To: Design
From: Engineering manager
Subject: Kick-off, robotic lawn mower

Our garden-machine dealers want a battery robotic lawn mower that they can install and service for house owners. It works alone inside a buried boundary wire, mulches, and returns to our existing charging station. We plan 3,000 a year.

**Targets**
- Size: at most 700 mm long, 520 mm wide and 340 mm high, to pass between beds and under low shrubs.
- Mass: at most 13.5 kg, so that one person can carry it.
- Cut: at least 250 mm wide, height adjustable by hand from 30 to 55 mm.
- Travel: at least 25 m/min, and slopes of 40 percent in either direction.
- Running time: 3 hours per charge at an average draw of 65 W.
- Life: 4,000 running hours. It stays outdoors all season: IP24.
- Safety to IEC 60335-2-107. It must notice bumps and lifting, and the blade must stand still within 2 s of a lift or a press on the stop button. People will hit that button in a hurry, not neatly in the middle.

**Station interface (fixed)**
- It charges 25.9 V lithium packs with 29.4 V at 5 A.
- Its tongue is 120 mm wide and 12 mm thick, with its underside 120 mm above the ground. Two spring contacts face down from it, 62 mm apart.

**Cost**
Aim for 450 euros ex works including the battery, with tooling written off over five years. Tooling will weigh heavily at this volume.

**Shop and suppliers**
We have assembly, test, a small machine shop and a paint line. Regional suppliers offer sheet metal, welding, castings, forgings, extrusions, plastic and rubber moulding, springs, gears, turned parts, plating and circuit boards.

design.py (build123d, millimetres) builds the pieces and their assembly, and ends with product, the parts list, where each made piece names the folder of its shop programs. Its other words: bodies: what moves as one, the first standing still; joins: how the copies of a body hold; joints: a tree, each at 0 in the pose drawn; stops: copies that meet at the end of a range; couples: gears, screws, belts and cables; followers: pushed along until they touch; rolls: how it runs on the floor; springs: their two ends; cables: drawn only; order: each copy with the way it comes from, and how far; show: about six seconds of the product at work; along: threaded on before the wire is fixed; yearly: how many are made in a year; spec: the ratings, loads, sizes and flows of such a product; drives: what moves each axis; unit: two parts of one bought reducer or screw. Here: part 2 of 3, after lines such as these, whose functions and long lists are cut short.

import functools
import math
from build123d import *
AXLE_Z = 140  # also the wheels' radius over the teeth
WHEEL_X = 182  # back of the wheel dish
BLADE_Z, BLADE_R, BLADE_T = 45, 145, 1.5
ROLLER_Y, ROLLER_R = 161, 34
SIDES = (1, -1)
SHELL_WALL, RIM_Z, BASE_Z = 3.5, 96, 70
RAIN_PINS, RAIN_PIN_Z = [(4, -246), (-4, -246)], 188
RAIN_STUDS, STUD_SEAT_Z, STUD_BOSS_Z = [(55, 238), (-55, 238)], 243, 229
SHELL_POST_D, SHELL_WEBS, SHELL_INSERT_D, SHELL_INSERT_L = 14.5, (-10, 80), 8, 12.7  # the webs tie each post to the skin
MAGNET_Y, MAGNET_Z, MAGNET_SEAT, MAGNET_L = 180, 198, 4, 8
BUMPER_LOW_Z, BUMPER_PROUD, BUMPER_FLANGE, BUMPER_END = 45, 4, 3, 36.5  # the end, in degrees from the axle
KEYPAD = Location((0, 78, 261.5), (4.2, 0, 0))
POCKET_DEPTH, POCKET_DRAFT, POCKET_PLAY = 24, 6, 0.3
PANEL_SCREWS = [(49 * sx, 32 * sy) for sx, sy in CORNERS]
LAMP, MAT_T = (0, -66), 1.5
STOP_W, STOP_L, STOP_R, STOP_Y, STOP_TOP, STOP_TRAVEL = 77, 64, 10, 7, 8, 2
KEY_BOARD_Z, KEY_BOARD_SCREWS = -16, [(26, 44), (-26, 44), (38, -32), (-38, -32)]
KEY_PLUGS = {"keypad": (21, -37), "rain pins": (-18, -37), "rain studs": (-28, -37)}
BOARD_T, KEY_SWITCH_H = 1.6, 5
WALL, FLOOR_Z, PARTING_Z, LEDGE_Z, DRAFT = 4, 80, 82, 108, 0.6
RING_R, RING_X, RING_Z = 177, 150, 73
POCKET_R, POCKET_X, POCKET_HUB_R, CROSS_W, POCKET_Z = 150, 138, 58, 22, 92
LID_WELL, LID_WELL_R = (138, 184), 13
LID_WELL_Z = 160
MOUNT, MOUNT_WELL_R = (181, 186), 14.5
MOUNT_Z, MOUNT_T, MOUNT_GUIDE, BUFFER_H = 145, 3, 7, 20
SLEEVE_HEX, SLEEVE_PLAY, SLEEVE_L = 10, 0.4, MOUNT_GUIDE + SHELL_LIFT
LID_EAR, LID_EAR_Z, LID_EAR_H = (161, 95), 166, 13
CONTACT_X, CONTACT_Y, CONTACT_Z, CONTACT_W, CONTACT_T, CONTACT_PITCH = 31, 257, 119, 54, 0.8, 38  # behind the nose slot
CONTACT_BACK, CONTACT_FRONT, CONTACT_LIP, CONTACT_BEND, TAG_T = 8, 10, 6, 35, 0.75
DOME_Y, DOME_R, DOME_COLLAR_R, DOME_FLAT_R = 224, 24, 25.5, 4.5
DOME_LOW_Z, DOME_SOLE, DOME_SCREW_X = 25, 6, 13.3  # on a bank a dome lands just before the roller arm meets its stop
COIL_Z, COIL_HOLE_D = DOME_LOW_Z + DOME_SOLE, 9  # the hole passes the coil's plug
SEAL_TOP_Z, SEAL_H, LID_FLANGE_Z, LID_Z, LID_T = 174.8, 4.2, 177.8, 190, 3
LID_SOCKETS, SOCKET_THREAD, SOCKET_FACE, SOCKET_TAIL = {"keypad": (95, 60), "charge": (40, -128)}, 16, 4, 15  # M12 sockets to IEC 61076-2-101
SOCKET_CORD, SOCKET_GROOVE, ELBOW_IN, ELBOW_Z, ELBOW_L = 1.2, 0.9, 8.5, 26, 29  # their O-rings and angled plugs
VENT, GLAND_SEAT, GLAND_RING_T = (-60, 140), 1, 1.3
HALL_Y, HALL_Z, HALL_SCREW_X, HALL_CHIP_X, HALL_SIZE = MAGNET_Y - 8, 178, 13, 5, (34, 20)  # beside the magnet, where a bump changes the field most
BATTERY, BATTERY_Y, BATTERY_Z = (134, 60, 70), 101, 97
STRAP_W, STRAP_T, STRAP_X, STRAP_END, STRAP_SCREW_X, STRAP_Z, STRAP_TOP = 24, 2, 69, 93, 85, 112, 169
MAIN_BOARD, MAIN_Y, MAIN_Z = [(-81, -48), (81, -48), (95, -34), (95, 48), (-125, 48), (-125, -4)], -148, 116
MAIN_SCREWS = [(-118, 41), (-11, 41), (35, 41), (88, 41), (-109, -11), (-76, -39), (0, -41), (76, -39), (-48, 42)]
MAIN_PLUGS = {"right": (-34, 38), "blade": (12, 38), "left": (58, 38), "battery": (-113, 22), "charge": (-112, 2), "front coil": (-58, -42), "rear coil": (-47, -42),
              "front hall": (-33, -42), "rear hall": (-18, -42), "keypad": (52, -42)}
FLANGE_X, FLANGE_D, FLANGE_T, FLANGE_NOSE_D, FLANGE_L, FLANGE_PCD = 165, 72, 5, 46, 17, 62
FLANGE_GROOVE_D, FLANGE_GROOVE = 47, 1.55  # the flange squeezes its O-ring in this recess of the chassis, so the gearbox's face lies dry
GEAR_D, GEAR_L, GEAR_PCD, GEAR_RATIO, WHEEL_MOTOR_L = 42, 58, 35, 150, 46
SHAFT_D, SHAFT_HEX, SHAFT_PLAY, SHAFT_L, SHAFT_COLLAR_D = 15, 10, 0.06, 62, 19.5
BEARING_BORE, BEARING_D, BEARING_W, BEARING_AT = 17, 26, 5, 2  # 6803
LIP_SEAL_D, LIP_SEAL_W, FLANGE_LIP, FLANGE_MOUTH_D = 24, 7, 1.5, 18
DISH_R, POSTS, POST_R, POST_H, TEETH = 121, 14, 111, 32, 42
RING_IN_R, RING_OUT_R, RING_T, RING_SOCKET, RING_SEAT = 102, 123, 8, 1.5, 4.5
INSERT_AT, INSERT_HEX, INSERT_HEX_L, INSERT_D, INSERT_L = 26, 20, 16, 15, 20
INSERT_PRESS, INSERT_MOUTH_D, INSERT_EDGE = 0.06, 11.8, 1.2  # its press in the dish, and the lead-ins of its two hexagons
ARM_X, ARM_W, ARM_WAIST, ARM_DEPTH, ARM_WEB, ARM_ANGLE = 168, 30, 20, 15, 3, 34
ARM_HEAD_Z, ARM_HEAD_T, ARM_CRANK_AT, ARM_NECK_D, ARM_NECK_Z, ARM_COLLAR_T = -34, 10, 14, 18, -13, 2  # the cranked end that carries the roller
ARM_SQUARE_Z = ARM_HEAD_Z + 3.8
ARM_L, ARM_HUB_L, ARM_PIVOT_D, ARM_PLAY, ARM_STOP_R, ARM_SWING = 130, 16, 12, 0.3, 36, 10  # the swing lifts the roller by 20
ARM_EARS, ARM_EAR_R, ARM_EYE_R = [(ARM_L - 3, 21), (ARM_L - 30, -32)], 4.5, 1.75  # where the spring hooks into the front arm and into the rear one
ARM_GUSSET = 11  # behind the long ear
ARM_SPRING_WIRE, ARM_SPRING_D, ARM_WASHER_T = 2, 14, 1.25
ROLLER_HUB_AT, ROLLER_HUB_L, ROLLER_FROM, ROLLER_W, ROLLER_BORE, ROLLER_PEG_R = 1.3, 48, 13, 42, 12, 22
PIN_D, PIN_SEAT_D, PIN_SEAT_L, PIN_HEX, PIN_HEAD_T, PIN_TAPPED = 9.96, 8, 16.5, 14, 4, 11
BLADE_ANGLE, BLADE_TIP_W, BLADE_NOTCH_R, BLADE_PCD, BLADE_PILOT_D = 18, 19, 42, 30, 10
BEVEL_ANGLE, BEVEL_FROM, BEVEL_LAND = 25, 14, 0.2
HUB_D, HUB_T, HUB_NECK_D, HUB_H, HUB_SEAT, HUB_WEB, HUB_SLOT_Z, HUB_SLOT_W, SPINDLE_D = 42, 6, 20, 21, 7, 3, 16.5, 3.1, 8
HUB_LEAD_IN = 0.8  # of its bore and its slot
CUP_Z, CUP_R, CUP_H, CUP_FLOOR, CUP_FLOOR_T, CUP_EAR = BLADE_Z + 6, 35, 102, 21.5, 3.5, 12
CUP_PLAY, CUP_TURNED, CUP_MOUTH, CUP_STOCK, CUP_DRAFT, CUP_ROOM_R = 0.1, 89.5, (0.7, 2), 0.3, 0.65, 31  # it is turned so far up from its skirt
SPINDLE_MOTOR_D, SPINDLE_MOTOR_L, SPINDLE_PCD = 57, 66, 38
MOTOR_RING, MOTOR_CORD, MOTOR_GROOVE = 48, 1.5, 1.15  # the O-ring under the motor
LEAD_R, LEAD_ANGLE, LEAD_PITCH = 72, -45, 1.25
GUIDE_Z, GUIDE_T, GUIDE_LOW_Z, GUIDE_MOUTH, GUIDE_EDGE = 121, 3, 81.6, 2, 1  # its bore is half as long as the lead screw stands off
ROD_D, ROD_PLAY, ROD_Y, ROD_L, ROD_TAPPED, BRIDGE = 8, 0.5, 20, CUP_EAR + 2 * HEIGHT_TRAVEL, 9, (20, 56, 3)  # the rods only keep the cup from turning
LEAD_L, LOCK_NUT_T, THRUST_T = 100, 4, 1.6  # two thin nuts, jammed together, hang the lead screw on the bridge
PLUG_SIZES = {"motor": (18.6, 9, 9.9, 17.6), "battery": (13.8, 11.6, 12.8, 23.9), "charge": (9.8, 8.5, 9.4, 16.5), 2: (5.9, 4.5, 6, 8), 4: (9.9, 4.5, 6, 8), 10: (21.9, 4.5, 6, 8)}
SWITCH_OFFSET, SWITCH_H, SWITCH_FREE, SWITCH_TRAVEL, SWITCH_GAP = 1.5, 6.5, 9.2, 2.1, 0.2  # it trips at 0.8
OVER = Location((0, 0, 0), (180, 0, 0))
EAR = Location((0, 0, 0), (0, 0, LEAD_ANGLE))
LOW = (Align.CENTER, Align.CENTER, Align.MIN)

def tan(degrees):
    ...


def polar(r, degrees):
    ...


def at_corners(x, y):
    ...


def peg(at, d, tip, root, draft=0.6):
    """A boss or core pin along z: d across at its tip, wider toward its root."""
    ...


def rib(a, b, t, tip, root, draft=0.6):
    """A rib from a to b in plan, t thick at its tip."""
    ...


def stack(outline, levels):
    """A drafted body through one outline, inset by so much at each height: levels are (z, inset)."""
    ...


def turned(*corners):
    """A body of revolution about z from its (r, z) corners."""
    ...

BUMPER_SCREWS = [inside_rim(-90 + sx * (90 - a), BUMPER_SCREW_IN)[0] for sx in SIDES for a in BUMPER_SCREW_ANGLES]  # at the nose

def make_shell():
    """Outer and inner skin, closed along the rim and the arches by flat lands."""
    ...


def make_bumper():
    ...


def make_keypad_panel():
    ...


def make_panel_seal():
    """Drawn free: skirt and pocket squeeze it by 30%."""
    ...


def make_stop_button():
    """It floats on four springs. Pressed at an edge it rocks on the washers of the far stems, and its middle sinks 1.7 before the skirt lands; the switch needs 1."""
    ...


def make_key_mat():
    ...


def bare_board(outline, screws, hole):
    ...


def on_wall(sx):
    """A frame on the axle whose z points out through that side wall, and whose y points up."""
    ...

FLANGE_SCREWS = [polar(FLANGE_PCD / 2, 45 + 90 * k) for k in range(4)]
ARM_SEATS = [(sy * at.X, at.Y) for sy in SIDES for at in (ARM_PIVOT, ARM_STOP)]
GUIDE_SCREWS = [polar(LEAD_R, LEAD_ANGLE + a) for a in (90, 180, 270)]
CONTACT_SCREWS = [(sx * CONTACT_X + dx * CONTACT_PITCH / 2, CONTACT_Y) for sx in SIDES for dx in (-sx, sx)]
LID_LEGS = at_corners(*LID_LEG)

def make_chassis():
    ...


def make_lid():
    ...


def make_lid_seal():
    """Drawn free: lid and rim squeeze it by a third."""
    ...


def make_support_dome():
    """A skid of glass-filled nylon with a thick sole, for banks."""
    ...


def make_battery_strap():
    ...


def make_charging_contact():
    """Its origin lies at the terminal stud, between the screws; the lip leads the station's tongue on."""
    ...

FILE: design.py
def hall_board_outline():
    return [(sx * HALL_SIZE[0] / 2, sy * HALL_SIZE[1] / 2) for sx, sy in ((-1, -1), (1, -1), (1, 1), (-1, 1))]


def make_main_board():
    x, y = MAIN_PLUGS["charge"]
    with BuildPart() as board:
        add(bare_board(MAIN_BOARD, MAIN_SCREWS, 3.2))
        add([peg((x + sx * 1.98, y), 1.7, -1, BOARD_T + 1, 0) for sx in SIDES], mode=Mode.SUBTRACT)  # JST VH, 3.96 pitch
    return board.part


def make_hall_board():
    return bare_board(hall_board_outline(), [(sx * HALL_SCREW_X, 0) for sx in SIDES], 3.2)


# ---------------------------------------------------------------- wheels and their drives
POST_SPOTS = [polar(POST_R, k * 360 / POSTS) for k in range(POSTS)]
GEAR_SCREWS = [polar(GEAR_PCD / 2, 90 * k) for k in range(4)]
GEAR_SCREW_SEAT = FLANGE_L - 5


def make_axle_flange():
    """Its origin lies on the face that meets gearbox and chassis."""
    r, nose, seat, lip = FLANGE_D / 2, FLANGE_NOSE_D / 2, BEARING_D / 2, LIP_SEAL_D / 2
    with BuildPart() as flange:
        with BuildSketch(Plane.XZ):
            Polygon((seat + 0.4, 0), (r - 0.4, 0), (r, 0.4), (r, FLANGE_T - 0.4), (r - 0.4, FLANGE_T), (nose, FLANGE_T), (nose, FLANGE_L - 0.5), (nose - 0.5, FLANGE_L),
                    (FLANGE_MOUTH_D / 2, FLANGE_L), (FLANGE_MOUTH_D / 2, FLANGE_L - FLANGE_LIP), (lip, FLANGE_L - FLANGE_LIP), (lip, BEARING_AT + BEARING_W + 0.3), (lip + 0.3, BEARING_AT + BEARING_W),
                    (seat, BEARING_AT + BEARING_W), (seat, 0.4), align=None)
        revolve(axis=Axis.Z)
        with Locations(Plane.XY.offset(FLANGE_L)):
            with Locations(*GEAR_SCREWS):
                CounterBoreHole(2.25, 4, FLANGE_L - GEAR_SCREW_SEAT)
            with Locations(*FLANGE_SCREWS):
                Hole(2.25)
    return flange.part


def dish_rib(tall):
    """A rib of the dish along x. The tall ones run up the hub's nose."""
    start = [(12, 20), (12, 45), (15, 44), (24, 30), (38, 23), (62, 14)] if tall else [(36.5, 2), (36.5, 15), (62, 10)]
    with BuildPart() as web:
        with BuildSketch(Plane.XZ):
            Polygon(*start, (86, 12 if tall else 10), (96, 15), (102, POST_H - 1), (POST_R - 2.5, POST_H - 1), (POST_R - 2.5, 2), *([(37, 2), (36, 20)] if tall else []), align=None)
        extrude(amount=3, both=True)
        add(rib((0, 0), (POST_R, 0), 2, 46, 0), mode=Mode.INTERSECT)
    return web.part


def make_wheel_dish():
    web, nose, pilot = INSERT_AT + INSERT_HEX_L, INSERT_AT + INSERT_L, (INSERT_D - INSERT_PRESS) / 2
    with BuildPart() as dish:
        with BuildSketch(Plane.XZ):
            Polygon((36, 0), (DISH_R, 0), (DISH_R - 0.05, 3), (95.2, 3), (95, 7), (93, 7), (92.8, 3), (39, 3), (37.4, 19), (35.5, 21), (16, 21), (13.8, nose + 1), (12.6, nose + 4), (10.2, nose + 4),
                    (10, nose), (pilot, nose), (pilot, web), (9, web), (9, INSERT_AT), (12.3, INSERT_AT), (12.6, 18), (34.2, 18), align=None)
        revolve(axis=Axis.Z)
        with BuildSketch(Plane.XY.offset(INSERT_AT)):
            RegularPolygon((INSERT_HEX - INSERT_PRESS) / 2, 6, major_radius=False)
        extrude(amount=INSERT_HEX_L, mode=Mode.SUBTRACT)
        add(peg((0, 0), INSERT_HEX - 0.6, INSERT_AT + 2.4, INSERT_AT, 45), mode=Mode.SUBTRACT)  # lead-in
        with BuildSketch():  # slots that let the mud out
            Circle(101.5)
            Circle(96.5, mode=Mode.SUBTRACT)
            with PolarLocations(100, POSTS):
                Rectangle(20, 14, mode=Mode.SUBTRACT)
        extrude(amount=3, mode=Mode.SUBTRACT)
        with PolarLocations(0, POSTS // 2):
            add(dish_rib(True))
        with PolarLocations(0, POSTS // 2, start_angle=360 / POSTS):
            add(dish_rib(False))
        with PolarLocations(POST_R, POSTS):
            add([peg((0, 0), 9.4, POST_H + RING_SOCKET, 2), peg((0, 0), 9.4, -RING_SOCKET, 0, 2), rib((0, 3), (0, 7.5), 2.2, POST_H, 2), rib((0, -3), (0, -7.5), 2.2, POST_H, 2)])
        with PolarLocations(POST_R, POSTS):
            add([peg((0, 0), 2.55, POST_H / 2, end) for end in (-RING_SOCKET - 1, POST_H + RING_SOCKET + 1)], mode=Mode.SUBTRACT)
    return dish.part


def make_tooth_ring():
    """z = 0 is the face that lies on the dish."""
    section = lambda r, back, front, t: Wire.make_polygon([(r, -back / 2, 0), (r, back / 2, 0), (r - 0.08, front / 2, t), (r - 0.08, -front / 2, t)])
    with BuildPart() as ring:
        with BuildSketch(Plane.XZ):
            Polygon((RING_IN_R, 0), (RING_IN_R + 3.5, 0), (RING_IN_R + 3.9, 4), (RING_OUT_R - 4.4, 4), (RING_OUT_R - 4, 0), (RING_OUT_R + 2, 0), (RING_OUT_R + 1.6, RING_T - 1.2),
                    (RING_OUT_R, RING_T - 1), (RING_OUT_R - 0.3, RING_T), (RING_IN_R + 0.4, RING_T), align=None)
        revolve(axis=Axis.Z)
        with PolarLocations(0, TEETH):
            add(Solid.make_loft([section(RING_OUT_R, 13, 9.5, RING_T - 1.4), section(AXLE_Z, 4.6, 3, 4.6)], ruled=True))
        with PolarLocations(POST_R, POSTS):
            add([peg((0.6, 0), 15.6, 0, 5, 2), rib((RING_IN_R - POST_R - 3, 0), (RING_IN_R - POST_R + 1, 0), 2.2, RING_T - 1.5, 0, 2)])  # boss, and the tab over the dish's rib
        with PolarLocations(POST_R, POSTS):
            add([peg((0, 0), 9.6, RING_SOCKET, -1, 2), peg((0, 0), 3.9, 0, RING_T, 0), peg((0, 0), 7.2, RING_SEAT, RING_T + 1, 2)], mode=Mode.SUBTRACT)
        with PolarLocations(RING_OUT_R - 3.5, 2 * POSTS, start_angle=90 / POSTS):
            add(peg((0, 0), 4.6, RING_T - 0.5, RING_T + 1, 5), mode=Mode.SUBTRACT)
    return ring.part


def make_hub_insert():
    r, mouth, corner = INSERT_D / 2, INSERT_MOUTH_D / 2, INSERT_HEX / 2 + 2
    with BuildPart() as insert:
        with BuildSketch(Plane.XZ):
            Polygon((mouth, 0), (corner - 2 * INSERT_EDGE, 0), (corner, 2 * INSERT_EDGE), (corner, INSERT_HEX_L - 2 * INSERT_EDGE), (corner - 2 * INSERT_EDGE, INSERT_HEX_L), (r, INSERT_HEX_L),
                    (r, INSERT_L - 0.4), (r - 0.4, INSERT_L), (mouth - INSERT_EDGE, INSERT_L), (mouth - INSERT_EDGE, INSERT_EDGE), align=None)
        revolve(axis=Axis.Z)
        add(hexagon(INSERT_HEX, 0, INSERT_L), mode=Mode.INTERSECT)
        add(hexagon(SHAFT_HEX + SHAFT_PLAY, 0, INSERT_L), mode=Mode.SUBTRACT)
    return insert.part


# ---------------------------------------------------------------- rollers, along z from the arm's outer face
def arm_outline(inset):
    """It tapers from the pivot's end to the head."""
    r, waist, wide = ARM_W / 2 - inset, ARM_WAIST / 2 - inset, ARM_L - ARM_STOP_R - 10
    with BuildSketch() as arm:
        Circle(r)
        Polygon((0, -waist), (wide, -r), (ARM_L, -r), (ARM_L, r), (wide, r), (0, waist), align=None)
        with Locations((ARM_L, 0)):
            Circle(r)
    return arm.face()


def beside_arm(*corners):
    """What lies beyond one of the arm's cranked faces, from its (x, z) corners."""
    with BuildPart() as room:
        with BuildSketch(Plane.XZ):
            Polygon(*corners, align=None)
        extrude(amount=ARM_W / 2 + 2, both=True)
    return room.part


def over_arm_head():
    low = ARM_HEAD_Z + ARM_HEAD_T
    return beside_arm((-ARM_W, 1), (-ARM_W + 2, low), (ARM_CRANK_AT, low), (ARM_CRANK_AT - low + 1, 1))


def stop_slot(inset):
    """The slot in which the chassis's stop boss limits the swing."""
    back, aside = polar(ARM_STOP_R, ARM_SWING / 2)
    with BuildSketch() as slot:
        with Locations((ARM_L - back, 0)):
            SlotOverall(2 * aside + ARM_PIVOT_D + 0.04 - 2 * inset, ARM_PIVOT_D + ARM_PLAY - 2 * inset, rotation=90)
    return slot.face()


def make_roller_arm():
    """A tray along x from the roller's pin to its pivot, cranked inward at the pin. An ear on each side lets one mould serve both arms."""
    heel, seat = ARM_CRANK_AT - 1.5, ROLLER_AT - PIN_SEAT_L - 0.5
    knee = heel - ARM_HEAD_Z - ARM_DEPTH
    with BuildPart() as arm:
        add(stack(arm_outline, [(0, 0), (ARM_HEAD_Z, 0.5)]))
        with BuildPart(mode=Mode.SUBTRACT):
            add(stack(arm_outline, [(-ARM_WEB, 3.2), (-ARM_DEPTH - 1, 3)]))
            add(beside_arm((-ARM_W, 0), (-ARM_W, -ARM_DEPTH - 2), (knee - 1.7, -ARM_DEPTH - 2), (knee + ARM_DEPTH + 0.3, 0)), mode=Mode.SUBTRACT)
        add([rib(a, b, 2, 1 - ARM_DEPTH, -1) for a, b in (((knee + 13, -10.5), (63, 12)), ((63, 12), (82, -13)), ((108, -13), (108, 13)))])  # braces against twist
        add(over_arm_head(), mode=Mode.SUBTRACT)
        add(beside_arm((heel, ARM_HEAD_Z), (ARM_L + ARM_W, ARM_HEAD_Z), (ARM_L + ARM_W, -ARM_DEPTH), (knee, -ARM_DEPTH)), mode=Mode.SUBTRACT)
        with BuildPart(mode=Mode.SUBTRACT):  # cores the head out round the bolt's seat
            add(stack(arm_outline, [(ARM_HEAD_Z + ARM_HEAD_T - ARM_WEB - 1, 3.8), (ARM_HEAD_Z - 1, 3.65)]))
            add([peg((0, 0), 14, ARM_HEAD_Z - 2, 0, 1), *(rib(polar(6, a), polar(13, a), 2.2, ARM_HEAD_Z - 2, 0) for a in (45, 135, 225, 315))], mode=Mode.SUBTRACT)
        add([peg((0, 0), ARM_NECK_D, ARM_NECK_Z, ARM_HEAD_Z + ARM_HEAD_T - 1, 1), peg((ARM_L, 0), ARM_PIVOT_D + 6, -ARM_HUB_L, -1)])
        with BuildSketch():  # ears for the spring
            for x, y in ARM_EARS:
                SlotCenterPoint((x, 0.75 * y), (x, y), 2 * ARM_EAR_R)
            x, y = ARM_EARS[1]
            Polygon((x - ARM_EAR_R, y), (x, y), (x, 1 - ARM_W / 2), (x - ARM_EAR_R - ARM_GUSSET, 1 - ARM_W / 2), align=None)
            with Locations(*ARM_EARS):
                Circle(ARM_EYE_R, mode=Mode.SUBTRACT)
        extrude(amount=-ARM_WEB)
        add([peg((0, 0), PIN_SEAT_D + 0.05, seat, 0, 0.55), peg((0, 0), PIN_SEAT_D, ARM_NECK_Z - 0.8, ARM_NECK_Z, 45), peg((0, 0), 5.3, seat + 1, ARM_SQUARE_Z, 0)], mode=Mode.SUBTRACT)
        add(rib((-2.5, 0), (2.5, 0), 5, ARM_SQUARE_Z, ARM_HEAD_Z, 0), mode=Mode.SUBTRACT)  # grips the square neck of the bolt, DIN 603
        add([peg((ARM_L, 0), ARM_PIVOT_D + ARM_PLAY, 1, -ARM_HUB_L - 1, 1), peg((ARM_L, 0), ARM_PIVOT_D + ARM_PLAY, 1 - ARM_HUB_L, -ARM_HUB_L, 45)], mode=Mode.SUBTRACT)
        add(stack(stop_slot, [(0.1, -0.01), (-ARM_WEB - 0.1, -0.07)]), mode=Mode.SUBTRACT)
    return arm.part


ROLLER_AT = ARM_NECK_Z + ARM_COLLAR_T
ARMS = [Plane((-ARM_X, sy * ROLLER_Y, ROLLER_R), x_dir=(0, -sy * polar(1, ARM_ANGLE)[0], polar(1, ARM_ANGLE)[1]), z_dir=(-1, 0, 0)).location for sy in (-1, 1)]
ARM_HOOKS = [(arm * Pos(*ear, -ARM_WEB / 2)).position for arm, ear in zip(ARMS, ARM_EARS)]
ARM_SPRING_L = (ARM_HOOKS[1] - ARM_HOOKS[0]).length - 2 * ARM_EYE_R  # inside the hooks


def make_arm_spring():
    """It holds the front roller down with 12 N and the rear one, on the battery's side, with 29 N: the body stays level up to 3.2 N m of drive either way."""
    return make_ring(ARM_SPRING_D - 2 * ARM_SPRING_WIRE, ARM_SPRING_D, ARM_SPRING_L)


def make_roller():
    a, b, hub_end = ROLLER_FROM, ROLLER_FROM + ROLLER_W, ROLLER_HUB_AT + ROLLER_HUB_L
    middle, r, bore = (a + b) / 2, ROLLER_R, ROLLER_BORE / 2
    with BuildPart() as roller:
        with BuildSketch(Plane.XZ):
            with BuildLine():
                Spline((r - 3, a), (r - 0.9, a + 9), (r, middle))
                Spline((r, middle), (r - 0.9, b - 9), (r - 3, b))
                Polyline((r - 3, b), (r - 4.4, b), (r - 4.9, middle + 1.5), (9.4, middle + 1.5), (9.2, hub_end), (bore + 0.5, hub_end), (bore, hub_end - 0.5),
                         (bore, ROLLER_HUB_AT + 0.5), (bore + 0.5, ROLLER_HUB_AT), (9.1, ROLLER_HUB_AT), (9.4, middle - 1.5), (r - 4.9, middle - 1.5), (r - 4.4, a), (r - 3, a))
            make_face()
        revolve(axis=Axis.Z)
        with PolarLocations(0, 6):
            add([rib((8.5, 0), (r - 3.8, 0), 2, a + 1, middle), rib((8.5, 0), (r - 3.8, 0), 2, hub_end - 2, middle)])
        with PolarLocations(0, 3):  # long pegs and short ones in turn
            add([peg((ROLLER_PEG_R, 0), 5.5, a - 10, middle), peg(polar(ROLLER_PEG_R, 60), 4.4, a - 2, middle)])
    return roller.part


PIN_JOURNAL_L = 2 * ROLLER_HUB_AT + ROLLER_HUB_L


def make_roller_pin():
    """A socket on its hexagon screws it from outside onto the bolt that the arm holds."""
    seat, r, thread = PIN_SEAT_D / 2, PIN_D / 2, PIN_TAPPED - PIN_SEAT_L
    with BuildPart() as pin:
        add(turned((2.5, -PIN_SEAT_L), (seat - 0.5, -PIN_SEAT_L), (seat, -PIN_SEAT_L + 0.5), (seat, 0), (r - 0.3, 0), (r, 0.3), (r, PIN_JOURNAL_L), (0, PIN_JOURNAL_L),
                   (0, thread + 5), (2.1, thread + 3.7), (2.1, thread), (2.5, thread)))  # tapped M5
        add(hexagon(PIN_HEX, PIN_JOURNAL_L, PIN_JOURNAL_L + PIN_HEAD_T))
    return pin.part


# ---------------------------------------------------------------- blade unit
BLADE_SCREWS = [polar(BLADE_PCD / 2, 45 + 90 * k) for k in range(4)]
BLADE_HOLES = [polar(11, 90 * k) for k in range(4)]
BLADE_TIP = math.sqrt(BLADE_R ** 2 - (BLADE_TIP_W / 2) ** 2)
SPINDLE_SCREWS = [polar(SPINDLE_PCD / 2, 45 + 90 * k) for k in range(4)]


def blade_corners():
    arm = [(BLADE_TIP, -BLADE_TIP_W / 2), (BLADE_TIP, BLADE_TIP_W / 2), polar(BLADE_NOTCH_R, 45)]
    return [Vector(p).rotate(Axis.Z, 90 * k) for k in range(4) for p in arm]


def blade_edges():
    """Both edges of each arm cut, as it mows both ways. The steel lies to the left of each."""
    c, edges = blade_corners(), []
    for k in range(0, 12, 3):
        into, back = (c[k] - c[k - 1]).normalized(), (c[k + 2] - c[k + 1]).normalized()
        edges += [(c[k - 1] + into * BEVEL_FROM, c[k] + into * 5), (c[k + 1] - back * 5, c[k + 2] - back * BEVEL_FROM)]
    return edges


def make_blade():
    with BuildPart() as blade:
        with BuildSketch() as star:
            Polygon(*blade_corners(), align=None)
            fillet(star.vertices().sort_by_distance((0, 0, 0))[:4], 8)
            Circle(BLADE_PILOT_D / 2 + 0.1, mode=Mode.SUBTRACT)
            with Locations(*BLADE_SCREWS):
                Circle(2.25, mode=Mode.SUBTRACT)
            with Locations(*BLADE_HOLES):
                Circle(1.5, mode=Mode.SUBTRACT)
        extrude(amount=BLADE_T)
        for a, b in blade_edges():
            along = (b - a).normalized()
            with BuildSketch(Plane(a, x_dir=Vector(-along.Y, along.X, 0), z_dir=along)):
                Polygon((-0.3, BEVEL_LAND - 0.3 * tan(BEVEL_ANGLE)), (6, BEVEL_LAND + 6 * tan(BEVEL_ANGLE)), (-0.3, BEVEL_LAND + 6 * tan(BEVEL_ANGLE)), align=None)
            extrude(amount=(b - a).length, mode=Mode.SUBTRACT)
    return blade.part


def make_blade_hub():
    r, neck, pilot, bore, web = HUB_D / 2, HUB_NECK_D / 2, BLADE_PILOT_D / 2, SPINDLE_D / 2, HUB_SEAT - HUB_WEB
    with BuildPart() as hub:
        with BuildSketch(Plane.XZ):
            Polygon((3.75, -BLADE_T), (pilot - 0.3, -BLADE_T), (pilot, -BLADE_T + 0.3), (pilot, 0), (r - 0.4, 0), (r, 0.4), (r, HUB_T - 0.4), (r - 0.4, HUB_T), (neck, HUB_T),
                    (neck, HUB_H - 0.5), (neck - 0.5, HUB_H), (bore + HUB_LEAD_IN, HUB_H), (bore, HUB_H - HUB_LEAD_IN), (bore, HUB_SEAT), (2.25, HUB_SEAT), (2.25, web), (3.75, web), align=None)
        revolve(axis=Axis.Z)
        with BuildSketch(Plane.YZ):  # this slot takes the shaft's cross pin
            half = [(HUB_SLOT_W / 2, HUB_SLOT_Z), (HUB_SLOT_W / 2, HUB_H - HUB_LEAD_IN), (HUB_SLOT_W / 2 + HUB_LEAD_IN, HUB_H)]
            Polygon(*half, *[(-y, z) for y, z in half[::-1]], align=None)
        extrude(amount=r, both=True, mode=Mode.SUBTRACT)
        with Locations(Plane.XY.offset(HUB_T)):
            with Locations(*BLADE_SCREWS):
                Hole(2)  # tapped M4
    return hub.part


def ear_outline():
    """The cup's ear and the guide's, along x."""
    with BuildSketch() as ear:
        Polygon((25, -17), (LEAD_R - 3, -ROD_Y - 7.5), (LEAD_R + 9, -ROD_Y - 7.5), (LEAD_R + 9, ROD_Y + 7.5), (LEAD_R - 3, ROD_Y + 7.5), (25, 17), align=None)
        fillet(ear.vertices().group_by(Axis.X)[-1], 7)
    return ear.sketch


CUP_HOLES = [((LEAD_R, 0), 8), *(((LEAD_R, sy * ROD_Y), ROD_D + ROD_PLAY) for sy in SIDES)]  # tapped M8, and drilled for the rods


def cup_as_cast(z):
    return CUP_R + CUP_STOCK + z * tan(CUP_DRAFT)


def make_motor_cup():
    """Die cast. It leads the motor's heat from its face to the skirt, which stands in the blade's draught."""
    r, under, ceiling = CUP_R - CUP_PLAY / 2, CUP_H - CUP_EAR, CUP_FLOOR - CUP_FLOOR_T
    with BuildPart() as cup:
        with BuildSketch(Plane.XY.offset(CUP_H)):
            add(ear_outline())
        extrude(amount=-3, taper=3)
        add([peg(at, 13.5, under, CUP_H - 1, 1.5) for at, _ in CUP_HOLES])
        add([rib((30, y), (LEAD_R - 5, end), 2, under + 1, CUP_H - 1, 3) for y, end in ((0, 0), (14, ROD_Y - 1), (-14, 1 - ROD_Y))])
        add([rib((LEAD_R, sy * 5.5), (LEAD_R, sy * (ROD_Y - 5.5)), 2, under + 1, CUP_H - 1, 3) for sy in SIDES])
        add(turned((0, 0), (r - CUP_MOUTH[0], 0), (r, CUP_MOUTH[1]), (r, CUP_TURNED), (cup_as_cast(CUP_TURNED), CUP_TURNED), (cup_as_cast(CUP_H), CUP_H), (0, CUP_H)))
        with BuildPart(mode=Mode.SUBTRACT) as rooms:  # the skirt round the hub, and the motor's room
            add([peg((0, 0), 2 * CUP_ROOM_R, ceiling, -1, 2.5), peg((0, 0), 2 * CUP_ROOM_R, CUP_FLOOR, CUP_H + 1, 1.2)])
            fillet(rooms.edges().filter_by(GeomType.CIRCLE).filter_by_position(Axis.Z, ceiling, CUP_FLOOR), 1.5)
        with Locations((0, 0, CUP_FLOOR - MOTOR_GROOVE)):
            add(make_ring(MOTOR_RING - 0.4, MOTOR_RING + 3.8, 2), mode=Mode.SUBTRACT)
        add([peg((0, 0), 25.1, ceiling, CUP_FLOOR + 1, 5), *(peg(at, 4.3, ceiling, CUP_FLOOR + 1, 5) for at in SPINDLE_SCREWS)], mode=Mode.SUBTRACT)
        with Locations(Pos(0, 0, under) * OVER):
            for at, d in CUP_HOLES:
                with Locations(at):
                    CounterSinkHole(d / 2, d / 2 + 0.5, counter_sink_angle=90)
    return cup.part


def make_cup_guide():
    """Its bore, the sealing ring and the lead screw are coated with silicone grease."""
    under, arms = GUIDE_Z - GUIDE_T, (90, 180, 270)
    with BuildPart() as guide:
        with BuildSketch(Plane.XY.offset(under)):
            Circle(46)
            add(ear_outline())
            for a in arms:
                SlotCenterPoint(polar(LEAD_R / 2 + 15, a), polar(LEAD_R, a), 22)
        extrude(amount=GUIDE_T)
        add(turned((0, GUIDE_LOW_Z), (38.9, GUIDE_LOW_Z), (39.5, GUIDE_LOW_Z + 0.6), (39.9, under + 1), (0, under + 1)))
        for a in (0, *arms):
            with Locations(Location((0, 0, 0), (0, 0, a))):
                add([rib((37, y), (LEAD_R - (10 if a == 0 else 0), y), 2, under - 8, under + 1) for y in (-8, 8)])
        add(turned((0, GUIDE_LOW_Z), (CUP_R + GUIDE_EDGE, GUIDE_LOW_Z), (CUP_R, GUIDE_LOW_Z + GUIDE_EDGE), (CUP_R, GUIDE_Z - GUIDE_MOUTH), (CUP_R + GUIDE_MOUTH, GUIDE_Z), (0, GUIDE_Z)), mode=Mode.SUBTRACT)  # bored
        add([peg(polar(LEAD_R, a), 4.6, under - 1, GUIDE_Z + 1, 0) for a in arms], mode=Mode.SUBTRACT)
        add([peg((LEAD_R, y), d, under - 1, GUIDE_Z + 1, 0) for y, d in ((0, 8.6), (ROD_Y, 4.3), (-ROD_Y, 4.3))], mode=Mode.SUBTRACT)
    return guide.part


def make_guide_rod():
    r, ends = ROD_D / 2, [(0, 1), (ROD_L, -1)]
    with BuildPart() as rod:
        Cylinder(r, ROD_L, align=LOW)
        chamfer(rod.edges().filter_by(GeomType.CIRCLE), 0.4)
        for z, way in ends:  # tapped M4
            add(turned((0, z), (2, z), (2, z + way * ROD_TAPPED), (1.65, z + way * ROD_TAPPED), (1.65, z + way * (ROD_TAPPED + 3)), (0, z + way * (ROD_TAPPED + 4))), mode=Mode.SUBTRACT)
    return rod.part


BRIDGE_HOLES = [((0, 0), 8.6), ((0, ROD_Y), 4.5), ((0, -ROD_Y), 4.5)]


def make_bridge():
    with BuildPart() as bridge:
        with BuildSketch():
            RectangleRounded(BRIDGE[0], BRIDGE[1], 5)
            for at, d in BRIDGE_HOLES:
                with Locations(at):
                    Circle(d / 2, mode=Mode.SUBTRACT)
        extrude(amount=BRIDGE[2])
    return bridge.part


# ---------------------------------------------------------------- bought parts
def make_ring(bore, d, h):
    """Washers, inserts and other plain rings."""
    return turned((bore / 2, 0), (d / 2, 0), (d / 2, h), (bore / 2, h))


def hexagon(flats, low, high, lobes=6):
    with BuildPart() as prism:
        with BuildSketch(Plane.XY.offset(low)):
            RegularPolygon(flats / 2, lobes, major_radius=False)
        extrude(amount=high - low)
    return prism.part

def shank(d, length):
    return [(0, -length), (0.385 * d, -length), (d / 2, 0.12 * d - length), (d / 2, 0)]


def make_tapping_screw(d, length):
    r, h = 0.95 * d, 0.83 * d
    with BuildPart() as screw:
        add(turned((0, -length), (0.1 * d, -length), (d / 2, 0.8 * d - length), (d / 2, 0), (r, 0), (r, 0.58 * h), (0.68 * r, h), (0, h)))
        add(hexagon(0.7 * d, 0.45 * h, h), mode=Mode.SUBTRACT)
    return screw.part


def make_button_screw(d, length):
    r, h, key = {4: (3.8, 2.2, 2.5), 5: (4.75, 2.75, 3), 6: (5.25, 3.3, 4)}[d]
    with BuildPart() as screw:
        with BuildSketch(Plane.XZ):
            with BuildLine():
                Polyline((0.62 * key, h), (0, h), *shank(d, length), (r, 0), (r, 0.15 * h))
                RadiusArc((r, 0.15 * h), (0.62 * key, h), -r)
            make_face()
        revolve(axis=Axis.Z)
        add(hexagon(key, 0.4 * h, h), mode=Mode.SUBTRACT)
    return screw.part


def make_cap_screw(d, length):
    r, key = {4: (3.5, 3), 6: (5, 5)}[d]
    with BuildPart() as screw:
        add(turned(*shank(d, length), (r, 0), (r, 0.9 * d), (r - 0.1 * d, d), (0, d)))
        add(hexagon(key, 0.45 * d, d), mode=Mode.SUBTRACT)
    return screw.part


def make_nut(d, flats, h):
    edge = min(0.1 * flats, 0.4 * h)
    with BuildPart() as nut:
        add(hexagon(flats, 0, h))
        add(turned((d / 2, 0), (flats / 2, 0), (0.6 * flats, edge), (0.6 * flats, h - edge), (flats / 2, h), (d / 2, h)), mode=Mode.INTERSECT)
    return nut.part


def make_lock_nut(d):
    flats, h, top = {4: (7, 3.2, 5)}[d]
    with BuildPart() as nut:
        add(make_nut(d, flats, h))
        add(turned((d / 2, h), (0.47 * flats, h), (0.4 * flats, top), (d / 2, top)))
    return nut.part


def make_height_screw():
    with BuildPart() as bolt:
        add(make_nut(8, 13, 5.3))
        add(turned(*shank(8, LEAD_L), (5, 0), (5, 5.3), (0, 5.3)))
    return bolt.part


def make_cup_square_bolt(d, length):
    r, h = 1.3 * d, 0.6 * d
    with BuildPart() as bolt:
        with BuildSketch(Plane.XZ):
            with BuildLine():
                Polyline((0, h), *shank(d - 0.02, length), (r, 0))
                RadiusArc((r, 0), (0, h), -(r * r + h * h) / (2 * h))
            make_face()
        revolve(axis=Axis.Z)
        Box(d, d, 0.7 * d, align=(Align.CENTER, Align.CENTER, Align.MAX))
    return bolt.part


def make_pin(d, length, edge=0.3):
    """Pins, magnets and other plain rounds."""
    with BuildPart() as pin:
        Cylinder(d / 2, length, align=LOW)
        chamfer(pin.edges().filter_by(GeomType.CIRCLE), edge)
    return pin.part


def make_spring_pin(d, length):
    with BuildPart() as pin:
        add(make_pin(d, length))
        Cylinder(0.3 * d, length, align=LOW, mode=Mode.SUBTRACT)
        with Locations((0, -d / 2, 0)):
            Box(0.12 * d, d, length, align=LOW, mode=Mode.SUBTRACT)
    return pin.part


def make_o_ring(bore, cord):
    """Seals are drawn free, into what squeezes them."""
    with BuildPart() as ring:
        Torus((bore + cord) / 2, cord / 2)
    return ring.part


def make_shaft_seal():
    r, out, w = SHAFT_D / 2, LIP_SEAL_D / 2, LIP_SEAL_W
    return turned((r + 1.6, 0), (out - 0.3, 0), (out, 0.7), (out, w - 0.7), (out - 0.3, w), (out - 1.3, w), (out - 1.4, 2), (r + 2.1, 2), (r + 2.6, 5.6), (r + 1.6, 6.6), (r, 5), (r + 1.4, 2), (r + 1.4, 1.3), (r, 0.7), (r, 0.3))


def make_outer_ring():
    r, w = BEARING_D / 2, BEARING_W
    return turned((r - 2.85, 0.4), (r - 1.4, 0.4), (r - 1.4, 0), (r - 0.3, 0), (r, 0.3), (r, w - 0.3), (r - 0.3, w), (r - 1.4, w), (r - 1.4, w - 0.4), (r - 2.85, w - 0.4))


def make_bush():
    """Flanged plain bush 10 x 12 x 10; the flange stands on z = 0."""
    return turned((5, -9), (5.55, -9), (6, -8.2), (6, 0), (9, 0), (9, 1), (5.3, 1), (5, 0.7))


def make_buffer_stud():
    return turned(*shank(6, 18), (9.7, 0), (9.7, 2), (0, 2))


def make_buffer_rubber():
    return turned((0, 2), (10, 2), (10, BUFFER_H - 2), (4.7, BUFFER_H - 2), (4.7, BUFFER_H - 7), (0, BUFFER_H - 7))


def make_buffer_plate():
    return turned((0, BUFFER_H - 7), (4.7, BUFFER_H - 7), (4.7, BUFFER_H - 2), (9.7, BUFFER_H - 2), (9.7, BUFFER_H), (3, BUFFER_H), (3, BUFFER_H - 6), (0, BUFFER_H - 6))


def make_socket():
    """M12 panel socket; its flange stands on z = 0. The contacts aren't drawn"""
    r, floor = SOCKET_THREAD / 2, SOCKET_FACE - 9
    with BuildPart() as socket:
        add(turned((0, -SOCKET_TAIL), (r, -SOCKET_TAIL), (r, SOCKET_GROOVE), (r + 1.6, SOCKET_GROOVE), (r + 1.6, 0), (r + 2, 0), (r + 2, SOCKET_FACE), (6, SOCKET_FACE), (6, floor), (4.2, floor),
                   (4.2, SOCKET_FACE - 0.5), (0, SOCKET_FACE - 0.5)))
    return socket.part


def make_cable_plug():
    """Angled M12 plug; the lead leaves along -y. Its screw ring is drawn as one with its body"""
    with BuildPart() as plug:
        add(turned((4.35, 0), (6, 0), (6, ELBOW_IN), (10, ELBOW_IN), (10, 14), (7.5, 14), (7.5, ELBOW_Z), (0, ELBOW_Z), (0, ELBOW_IN + 0.5), (4.35, ELBOW_IN + 0.5)))
        with Locations(Location((0, 0, ELBOW_Z), (90, 0, 0))):
            add(turned((0, -9.5), (7.5, -9.5), (9.5, -7.5), (9.5, ELBOW_L - 10), (8.7, ELBOW_L - 10), (7, ELBOW_L), (0, ELBOW_L)))
    return plug.part


def make_grommet():
    """Slit, so that it closes round a finished lead. Drawn free, into its hole."""
    r = COIL_HOLE_D / 2 + 0.4
    return turned((1.25, -WALL - 1), (r - 0.8, -WALL - 1), (r, -WALL), (r, 0), (r + 1.6, 0), (r + 1.6, 1.5), (1.25, 1.5))


def make_vent():
    with BuildPart() as vent:
        add(turned((3.5, -10), (6, -10), (6, 3), (7.8, 3), (7.8, 6), (6.5, 7.5), (0, 7.5), (0, 4), (3.5, 4)))
        add(make_nut(11, 17, 4))
    return vent.part


def make_ring_terminal():
    """The wire leaves along +x."""
    with BuildPart() as terminal:
        with BuildSketch():
            Circle(4)
            Rectangle(8, 2.8, align=(Align.MIN, Align.CENTER))
            Circle(2.15, mode=Mode.SUBTRACT)
        extrude(amount=TAG_T)
        with BuildSketch(Plane.YZ.offset(7)):
            with Locations((0, 2.2)):
                Circle(2.15)
        extrude(amount=10)
    return terminal.part


def make_gearmotor_case():
    """Planetary gearbox and brushless motor; z = 0 is the mounting face."""
    r, back, bore, pilot = GEAR_D / 2, -GEAR_L - WHEEL_MOTOR_L, SHAFT_COLLAR_D / 2 + 0.1, BEARING_D / 2 - 0.02
    with BuildPart() as case:
        add(turned((bore, 0), (pilot - 1.3, 0), (pilot - 1.3, BEARING_AT), (pilot, BEARING_AT), (pilot, 0), (r, 0), (r, -GEAR_L), (r - 1, -GEAR_L), (r - 1, -GEAR_L - 5), (r, -GEAR_L - 5),
                   (r, back + 1.5), (r - 1.5, back), (0, back), (0, back + 3), (2.55, back + 3), (2.55, back + 9), (10.5, back + 9), (10.5, -GEAR_L - 4), (2.55, -GEAR_L - 4), (2.55, -GEAR_L + 3),
                   (17.5, -GEAR_L + 3), (17.5, -14), (bore, -14)))
        add([peg(at, 4, -10, 1, 0) for at in GEAR_SCREWS], mode=Mode.SUBTRACT)
    return case.part


def make_gearmotor_rotor():
    """Magnet, shaft and sun pinion."""
    back = -GEAR_L - WHEEL_MOTOR_L
    return turned((0, back + 3.5), (2.5, back + 3.5), (2.5, back + 9.2), (10, back + 9.2), (10, -GEAR_L - 4.2), (2.5, -GEAR_L - 4.2), (2.5, -GEAR_L + 3.2), (4, -GEAR_L + 3.2), (4, -GEAR_L + 13), (0, -GEAR_L + 13))


def make_gearmotor_output():
    """The three planet carriers and the output shaft. It steps down from the bearing's collar to its seat (k5), the seal's track and the hexagon, each with a lead-in."""
    shoulder, r, seat, collar, past = WHEEL_X + INSERT_AT - FLANGE_X, SHAFT_D / 2, BEARING_BORE / 2, SHAFT_COLLAR_D / 2, BEARING_AT + BEARING_W
    with BuildPart() as output:
        add(hexagon(SHAFT_HEX, shoulder, SHAFT_L))
        add(peg((0, 0), SHAFT_HEX - 1.2, SHAFT_L, shoulder, 30), mode=Mode.INTERSECT)
        add(turned((0, -GEAR_L + 13.5), (4.2, -GEAR_L + 13.5), (4.2, -GEAR_L + 3.5), (17, -GEAR_L + 3.5), (17, -14.1), (collar, -14.1), (collar, BEARING_AT), (seat, BEARING_AT), (seat, past),
                   (seat - 0.4, past + 1), (r, past + 1), (r, shoulder - 1.5), (r - 1.5 * tan(20), shoulder), (0, shoulder)))
        add(peg((0, 0), 6, SHAFT_L - 16, SHAFT_L, 0), mode=Mode.SUBTRACT)
    return output.part


def make_blade_motor():
    """z = 0 is the mounting face; the shaft points down."""
    r, top = SPINDLE_MOTOR_D / 2, SPINDLE_MOTOR_L
    with BuildPart() as stator:
        add(turned((4.05, -2), (12.5, -2), (12.5, 0), (r - 1, 0), (r, 1), (r, top - 14), (r - 0.6, top - 14), (r - 0.6, top - 2), (r - 2.6, top), (0, top), (0, top - 8), (4.05, top - 8), (4.05, top - 15), (14, top - 15), (14, 9), (4.05, 9)))
        add([peg(at, 4, 7, -1, 0) for at in SPINDLE_SCREWS], mode=Mode.SUBTRACT)
    return stator.part


SPINDLE_END = BLADE_Z + BLADE_T + HUB_SEAT - CUP_Z - CUP_FLOOR
CROSS_PIN = Location((0, 0, SPINDLE_END - HUB_SEAT + HUB_SLOT_Z + 2), (0, 90, 0))


def make_blade_rotor():
    r, top = SPINDLE_D / 2 - 0.01, SPINDLE_MOTOR_L
    with BuildPart() as rotor:
        add(turned((2, SPINDLE_END), (r - 0.3, SPINDLE_END), (r, SPINDLE_END + 0.3), (r, 9.1), (13.5, 9.1), (13.5, top - 15.1), (r, top - 15.1), (r, top - 8.5), (0, top - 8.5), (0, SPINDLE_END + 9), (2, SPINDLE_END + 9)))
        with Locations(CROSS_PIN):
            Cylinder(1.5, 10, mode=Mode.SUBTRACT)
    return rotor.part


def make_block(w, l, h, r):
    """The battery pack and its foam pad."""
    with BuildPart() as block:
        with BuildSketch():
            RectangleRounded(w, l, r)
        extrude(amount=h)
    return block.part


def make_header(kind):
    w, l, h, _ = PLUG_SIZES[kind]
    with BuildPart() as header:
        Box(w, l, h, align=LOW)
        with Locations((0, 0, 1.6)):
            Box(w - 1.2, l - 1.2, h, align=LOW, mode=Mode.SUBTRACT)
            with Locations((0, l / 2, 0)):  # keyway
                Box(1.8, 2, h, align=LOW, mode=Mode.SUBTRACT)
    return header.part


def make_plug(kind):
    w, l, h, top = PLUG_SIZES[kind]
    with BuildPart() as plug:
        with Locations((0, 0, 1.6)):
            Box(w - 1.2, l - 1.2, top - 1.6, align=LOW)
            with Locations((0, l / 2 - 0.5, 0)):  # key
                Box(1.6, 1, top - 1.6, align=LOW)
        with Locations((0, 0, h + 0.3)):
            Box(w, l, top - h - 0.3, align=LOW)
    return plug.part


def make_switch_case():
    """It stands on the board; the origin lies under its plunger."""
    with BuildPart() as case:
        with Locations((SWITCH_OFFSET, 0, 0)):
            Box(13.3, 5.3, SWITCH_H, align=LOW)
        chamfer(case.edges().filter_by(Axis.Y), 0.4)
        add(peg((0, 0), 1.7, SWITCH_H - 1.2 - SWITCH_TRAVEL, SWITCH_H, 0), mode=Mode.SUBTRACT)
    return case.part


def make_switch_plunger():
    return turned((0, SWITCH_H - 1.2), (0.8, SWITCH_H - 1.2), (0.8, SWITCH_FREE - 0.3), (0.5, SWITCH_FREE), (0, SWITCH_FREE))


# ---------------------------------------------------------------- places
def spots(frame, points, z, turn=Location()):
    return [frame * Pos(x, y, z) * turn for x, y in points]


WORLD = Location()
DRIVES = [on_wall(sx) * Pos(0, 0, FLANGE_X) for sx in SIDES]  # left, right
SHAFTS = [drive * Rot(0, 0, 90) for drive in DRIVES]  # a tooth points straight down
WHEELS = [shaft * Pos(0, 0, WHEEL_X - FLANGE_X) for shaft in SHAFTS]
RINGS = [wheel * side for wheel in WHEELS for side in (Pos(0, 0, POST_H), OVER)]
ROLLERS = [arm * Pos(0, 0, ROLLER_AT) for arm in ARMS]
ARM_BOSSES = spots(on_wall(-1), ARM_SEATS, ARM_X + ARM_PLAY)
ARM_SPRING = Plane(ARM_HOOKS[0], x_dir=(1, 0, 0), z_dir=ARM_HOOKS[1] - ARM_HOOKS[0]).offset(ARM_EYE_R).location
ENDS = [Rot(0, 0, 180), WORLD]  # nose, tail
CUP = EAR * Pos(0, 0, CUP_Z)
SPINDLE = CUP * Pos(0, 0, CUP_FLOOR)
BLADE = Pos(0, 0, BLADE_Z) * Rot(0, 0, BLADE_ANGLE)
ROTOR = BLADE * Pos(0, 0, CUP_Z + CUP_FLOOR - BLADE_Z)
LEAD = EAR * Pos(LEAD_R, 0, 0)
RODS = [(0, ROD_Y), (0, -ROD_Y)]
BRIDGE_TOP = GUIDE_Z + ROD_L + BRIDGE[2]
MOUNTS = spots(WORLD, at_corners(*MOUNT), MOUNT_Z + BUFFER_H, OVER)
BUTTON = KEYPAD * Pos(0, STOP_Y, 0)
MAIN = Pos(0, MAIN_Y, MAIN_Z)
HALLS = [end * Pos(0, HALL_Y, HALL_Z) * OVER for end in ENDS]
HALL_PLUG = (0, 6)
ON_MAIN = {name: MAIN * Pos(*at, BOARD_T) for name, at in MAIN_PLUGS.items()}
ON_HALL = [hall * Pos(*HALL_PLUG, BOARD_T) for hall in HALLS]
ON_KEYPAD = {name: KEYPAD * Pos(x, y, KEY_BOARD_Z - BOARD_T - 2.25) * Rot(90, 0, 0) * Rot(0, 0, 180) for name, (x, y) in KEY_PLUGS.items()}  # these lie on their sides
SOCKETS = {"motor": [ON_MAIN[n] for n in ("left", "right", "blade")], "battery": [ON_MAIN["battery"]], "charge": [ON_MAIN["charge"]], 2: [ON_MAIN["front coil"], ON_MAIN["rear coil"]],
           4: [ON_MAIN["front hall"], ON_MAIN["rear hall"], *ON_HALL], 10: [ON_MAIN["keypad"]], "rain": [ON_KEYPAD["rain pins"], ON_KEYPAD["rain studs"]]}
ON_LID = {name: Pos(*at, LID_Z) for name, at in LID_SOCKETS.items()}
ELBOWS = {name: socket * Pos(0, 0, SOCKET_FACE - ELBOW_IN) for name, socket in ON_LID.items()}
CONTACTS = [Pos(sx * CONTACT_X, -CONTACT_Y, CONTACT_Z) for sx in SIDES]
CONTACT_TAGS = [contact * Pos(0, 0, CONTACT_T) * Rot(0, 0, 90 - 66 * sx) for sx, contact in zip(SIDES, CONTACTS)]
STUD_TAGS = [Pos(x, y, STUD_BOSS_Z) * Rot(0, 0, -90) * OVER for x, y in RAIN_STUDS]

if __name__ == "__main__":
    dish, ring, bumper, dome, arm, roller, bush = make_wheel_dish(), make_tooth_ring(), make_bumper(), make_support_dome(), make_roller_arm(), make_roller(), make_bush()
    tapping = functools.cache(make_tapping_screw)
    button_screw, cap_screw, washer = functools.cache(make_button_screw), functools.cache(make_cap_screw), functools.cache(make_ring)
    header, plug = functools.cache(make_header), functools.cache(make_plug)
    assembly = Compound(children=[
        Location() * make_chassis(),  # Chassis-1
        *[end * Pos(0, DOME_Y, 0) * dome for end in ENDS],  # Support dome
        *[end * Pos(0, DOME_Y, COIL_Z) * make_pin(12, 28, 0.8) for end in ENDS],  # Wire coil
        *[end * Pos(0, DOME_Y, FLOOR_Z - 2.5) * make_o_ring(38.25, 2) for end in ENDS],  # Dome O-ring
        *[end * Pos(sx * DOME_SCREW_X, DOME_Y, FLOOR_Z + WALL) * tapping(2.9, 13) for end in ENDS for sx in SIDES],  # Dome screw
        *[end * Pos(0, DOME_Y, FLOOR_Z + WALL) * make_grommet() for end in ENDS],  # Coil grommet
        *[drive * make_gearmotor_case() for drive in DRIVES],  # Gearmotor case
        *[drive * make_gearmotor_rotor() for drive in DRIVES],  # Gearmotor rotor
        *[shaft * make_gearmotor_output() for shaft in SHAFTS],  # Gearmotor output
        *[drive * make_axle_flange() for drive in DRIVES],  # Axle flange
        *[drive * Pos(0, 0, BEARING_AT) * make_outer_ring() for drive in DRIVES],  # Bearing outer ring
        *[drive * Pos(0, 0, BEARING_AT) * washer(BEARING_BORE, 19.9, BEARING_W) for drive in DRIVES],  # Bearing inner ring
        *[drive * Pos(0, 0, FLANGE_L - FLANGE_LIP) * OVER * make_shaft_seal() for drive in DRIVES],  # Shaft seal
        *[drive * Pos(0, 0, -FLANGE_GROOVE / 2) * make_o_ring(GEAR_D, 2) for drive in DRIVES],  # Flange O-ring
        *[place * washer(4.1, 7, 1) for drive in DRIVES for place in spots(drive, GEAR_SCREWS, GEAR_SCREW_SEAT)],  # Screw seal
        *[place * cap_screw(4, 20) for drive in DRIVES for place in spots(drive, GEAR_SCREWS, GEAR_SCREW_SEAT + 1)],  # Gearbox screw
        *[place * tapping(4.2, 16) for drive in DRIVES for place in spots(drive, FLANGE_SCREWS, FLANGE_T)],  # Flange screw
        *[wheel * dish for wheel in WHEELS],  # Wheel dish
        *[place * ring for place in RINGS],  # Tooth ring
        *[place * tapping(3.5, 13) for frame in RINGS for place in spots(frame, POST_SPOTS, RING_SEAT)],  # Ring screw
        *[wheel * Pos(0, 0, INSERT_AT) * make_hub_insert() for wheel in WHEELS],  # Hub insert
        *[wheel * Pos(0, 0, INSERT_AT + INSERT_L) * washer(6.1, 17, 3) for wheel in WHEELS],  # Wheel washer
        *[wheel * Pos(0, 0, INSERT_AT + INSERT_L + 3) * button_screw(6, 16) for wheel in WHEELS],  # Wheel bolt
        *[place * arm for place in ARMS],  # Roller arm
        *[place * roller for place in ROLLERS],  # Roller
        *[place * end * bush for place in ROLLERS for end in (Pos(0, 0, ROLLER_HUB_AT) * OVER, Pos(0, 0, ROLLER_HUB_AT + ROLLER_HUB_L))],  # Roller bush
        *[place * make_roller_pin() for place in ROLLERS],  # Roller pin
        *[place * Pos(0, 0, ARM_NECK_Z) * washer(8.4, 24, ARM_COLLAR_T) for place in ARMS],  # Pin washer
        *[place * Pos(0, 0, ARM_HEAD_Z) * OVER * make_cup_square_bolt(5, 16) for place in ARMS],  # Pin screw
        *[place * washer(4.3, 20, ARM_WASHER_T) for place in ARM_BOSSES],  # Arm washer
        *[place * Pos(0, 0, ARM_WASHER_T) * tapping(4.2, 16) for place in ARM_BOSSES],  # Arm screw
        ARM_SPRING * make_arm_spring(),  # Arm spring-1
        Pos(0, 0, RING_Z + WALL + 2) * make_o_ring(70, 3.5),  # Cup O-ring-1
        EAR * make_cup_guide(),  # Cup guide-1
        *[place * tapping(4.2, 13) for place in spots(WORLD, GUIDE_SCREWS, GUIDE_Z)],  # Guide screw
        *[place * make_guide_rod() for place in spots(LEAD, RODS, GUIDE_Z)],  # Guide rod
        *[place * button_screw(4, 10) for place in spots(LEAD, RODS, GUIDE_Z - GUIDE_T, OVER) + spots(LEAD, RODS, BRIDGE_TOP)],  # Rod screw
        LEAD * Pos(0, 0, GUIDE_Z + ROD_L) * make_bridge(),  # Bridge-1
        CUP * make_motor_cup(),  # Motor cup-1
        LEAD * Pos(0, 0, POCKET_Z - 2) * washer(8, 22, 3),  # Height seal-1
        LEAD * Pos(0, 0, POCKET_Z - 4) * washer(8.4, 24, 2),  # Height washer-1
        LEAD * Pos(0, 0, POCKET_Z - 4) * OVER * make_height_screw(),  # Height screw-1
        LEAD * Pos(0, 0, BRIDGE_TOP) * washer(8.4, 16, THRUST_T),  # Thrust washer-1
        *[LEAD * Pos(0, 0, BRIDGE_TOP + THRUST_T + k * LOCK_NUT_T) * make_nut(8, 13, LOCK_NUT_T) for k in (0, 1)],  # Lock nut
        SPINDLE * Pos(0, 0, -MOTOR_GROOVE / 2) * make_o_ring(MOTOR_RING, MOTOR_CORD),  # Motor O-ring-1
        SPINDLE * make_blade_motor(),  # Blade motor stator-1
        ROTOR * make_blade_rotor(),  # Blade motor rotor-1
        *[place * button_screw(4, 8) for place in spots(SPINDLE, SPINDLE_SCREWS, -CUP_FLOOR_T, OVER)],  # Motor screw
        ROTOR * CROSS_PIN * Pos(0, 0, -10) * make_spring_pin(3, 20),  # Cross pin-1
        BLADE * Pos(0, 0, BLADE_T) * make_blade_hub(),  # Blade hub-1
        BLADE * Pos(0, 0, BLADE_T + HUB_SEAT - HUB_WEB) * OVER * cap_screw(4, 10),  # Hub screw-1
        BLADE * make_blade(),  # Blade-1
        *[place * button_screw(4, 8) for place in spots(BLADE, BLADE_SCREWS, 0, OVER)],  # Blade screw
        Pos(0, BATTERY_Y, BATTERY_Z) * make_block(*BATTERY, 8),  # Battery-1
        Pos(0, BATTERY_Y, BATTERY_Z + BATTERY[2]) * make_block(110, STRAP_W, 3, 2),  # Battery pad-1
        Pos(0, BATTERY_Y, 0) * make_battery_strap(),  # Battery strap-1
        *[Pos(sx * STRAP_SCREW_X, BATTERY_Y, STRAP_Z + STRAP_T) * tapping(4.2, 13) for sx in SIDES],  # Strap screw
        MAIN * make_main_board(),  # Main board-1
        *[place * tapping(2.9, 9.5) for place in spots(MAIN, MAIN_SCREWS, BOARD_T)],  # Main board screw
        *[place * header("motor") for place in SOCKETS["motor"]],  # Motor header
        *[place * plug("motor") for place in SOCKETS["motor"]],  # Motor plug
        ON_MAIN["battery"] * header("battery"),  # Battery header-1
        ON_MAIN["battery"] * plug("battery"),  # Battery plug-1
        ON_MAIN["charge"] * header("charge"),  # Charge header-1
        ON_MAIN["charge"] * plug("charge"),  # Charge plug-1
        *[place * header(2) for place in SOCKETS[2]],  # Coil header
        *[place * header(2) for place in SOCKETS["rain"]],  # Rain header
        *[place * plug(2) for place in SOCKETS[2] + SOCKETS["rain"]],  # Sensor plug
        *[place * header(4) for place in SOCKETS[4]],  # Hall header
        *[place * plug(4) for place in SOCKETS[4]],  # Hall plug
        ON_MAIN["keypad"] * header(10),  # Keypad header-1
        ON_KEYPAD["keypad"] * header(10),  # Keypad side header-1
        *[place * plug(10) for place in (ON_MAIN["keypad"], ON_KEYPAD["keypad"])],  # Keypad plug
        *[place * make_charging_contact() for place in CONTACTS],  # Charging contact
        *[place * OVER * button_screw(4, 8) for place in CONTACTS],  # Contact stud
        *[place * make_ring_terminal() for place in CONTACT_TAGS + STUD_TAGS],  # Ring terminal
        *[Pos(x, -y, CONTACT_Z + CONTACT_T) * tapping(3.5, 13) for x, y in CONTACT_SCREWS],  # Contact screw
        Location() * make_lid(),  # Lid-1
        Location() * make_lid_seal(),  # Lid seal-1
        Pos(*VENT, LID_Z - (GLAND_SEAT + GLAND_RING_T) / 2) * washer(12, 15, GLAND_RING_T),  # Gland seal-1
        Pos(*VENT, LID_Z) * make_vent(),  # Vent-1
        Pos(*VENT, LID_Z - LID_T) * OVER * make_nut(12, 18, 6),  # Gland nut-1
        ON_LID["keypad"] * make_socket(),  # Keypad socket-1
        ON_LID["charge"] * make_socket(),  # Charge socket-1
        *[place * Pos(0, 0, SOCKET_GROOVE / 2) * make_o_ring(SOCKET_THREAD, SOCKET_CORD) for place in ON_LID.values()],  # Socket O-ring
        *[place * Pos(0, 0, -LID_T) * OVER * make_nut(SOCKET_THREAD, 19, 3) for place in ON_LID.values()],  # Socket nut
        ELBOWS["keypad"] * make_cable_plug(),  # Keypad cable plug-1
        ELBOWS["charge"] * make_cable_plug(),  # Charge cable plug-1
        *[place * make_hall_board() for place in HALLS],  # Hall board
        *[hall * Pos(sx * HALL_SCREW_X, 0, BOARD_T) * tapping(2.9, 9.5) for hall in HALLS for sx in SIDES],  # Hall screw
        *[place * tapping(4.2, 16) for place in spots(WORLD, at_corners(*LID_WELL), LID_WELL_Z - WALL, OVER)],  # Lid screw
        *[place * tapping(4.2, 22) for place in spots(WORLD, at_corners(*LID_EAR), LID_FLANGE_Z)],  # Ear screw
        *[place * tapping(4.2, 70) for place in spots(WORLD, LID_LEGS, LID_FLANGE_Z)],  # Leg screw
        Location() * make_shell(),  # Shell-1
        *[turn * bumper for turn in ENDS[::-1]],  # Bumper
        *[end * Pos(at.X, at.Y, RIM_Z - BUMPER_FLANGE) * OVER * tapping(2.9, 13) for end in ENDS[::-1] for at in BUMPER_SCREWS],  # Bumper screw
        *[place * OVER * washer(6, SHELL_INSERT_D, SHELL_INSERT_L) for place in MOUNTS],  # Shell insert
        *[place * make_buffer_stud() for place in MOUNTS],  # Buffer stud
        *[place * make_buffer_rubber() for place in MOUNTS],  # Buffer rubber
        *[place * make_buffer_plate() for place in MOUNTS],  # Buffer plate
        *[place * Pos(0, 0, BUFFER_H) * make_nut(6.2, SLEEVE_HEX, SLEEVE_L) for place in MOUNTS],  # Buffer sleeve
        *[place * Pos(0, 0, BUFFER_H + SLEEVE_L) * washer(6.1, 18, 1.6) for place in MOUNTS],  # Buffer washer
        *[place * Pos(0, 0, BUFFER_H + SLEEVE_L + 1.6) * cap_screw(6, 20) for place in MOUNTS],  # Buffer screw
        *[end * Pos(0, MAGNET_Y, MAGNET_Z + MAGNET_SEAT) * OVER * make_pin(10, MAGNET_L, 0.2) for end in ENDS],  # Magnet
        *[place * make_pin(3, 16) for place in spots(WORLD, RAIN_PINS, RAIN_PIN_Z)],  # Rain pin
        *[place * button_screw(4, 25) for place in spots(WORLD, RAIN_STUDS, STUD_SEAT_Z)],  # Rain stud
        *[place * Pos(0, 0, TAG_T) * make_lock_nut(4) for place in CONTACT_TAGS + STUD_TAGS],  # Stud nut
        KEYPAD * make_keypad_panel(),  # Keypad panel-1
        KEYPAD * make_panel_seal(),  # Panel seal-1
        *[place * tapping(3.5, 13) for place in spots(KEYPAD, PANEL_SCREWS, -POCKET_DEPTH - 3, OVER)],  # Panel screw
        KEYPAD * Pos(*LAMP, -13) * make_pin(6, 12.2),  # Light pipe-1
        KEYPAD * make_key_mat(),  # Key mat-1
        BUTTON * make_stop_button(),  # Stop button-1
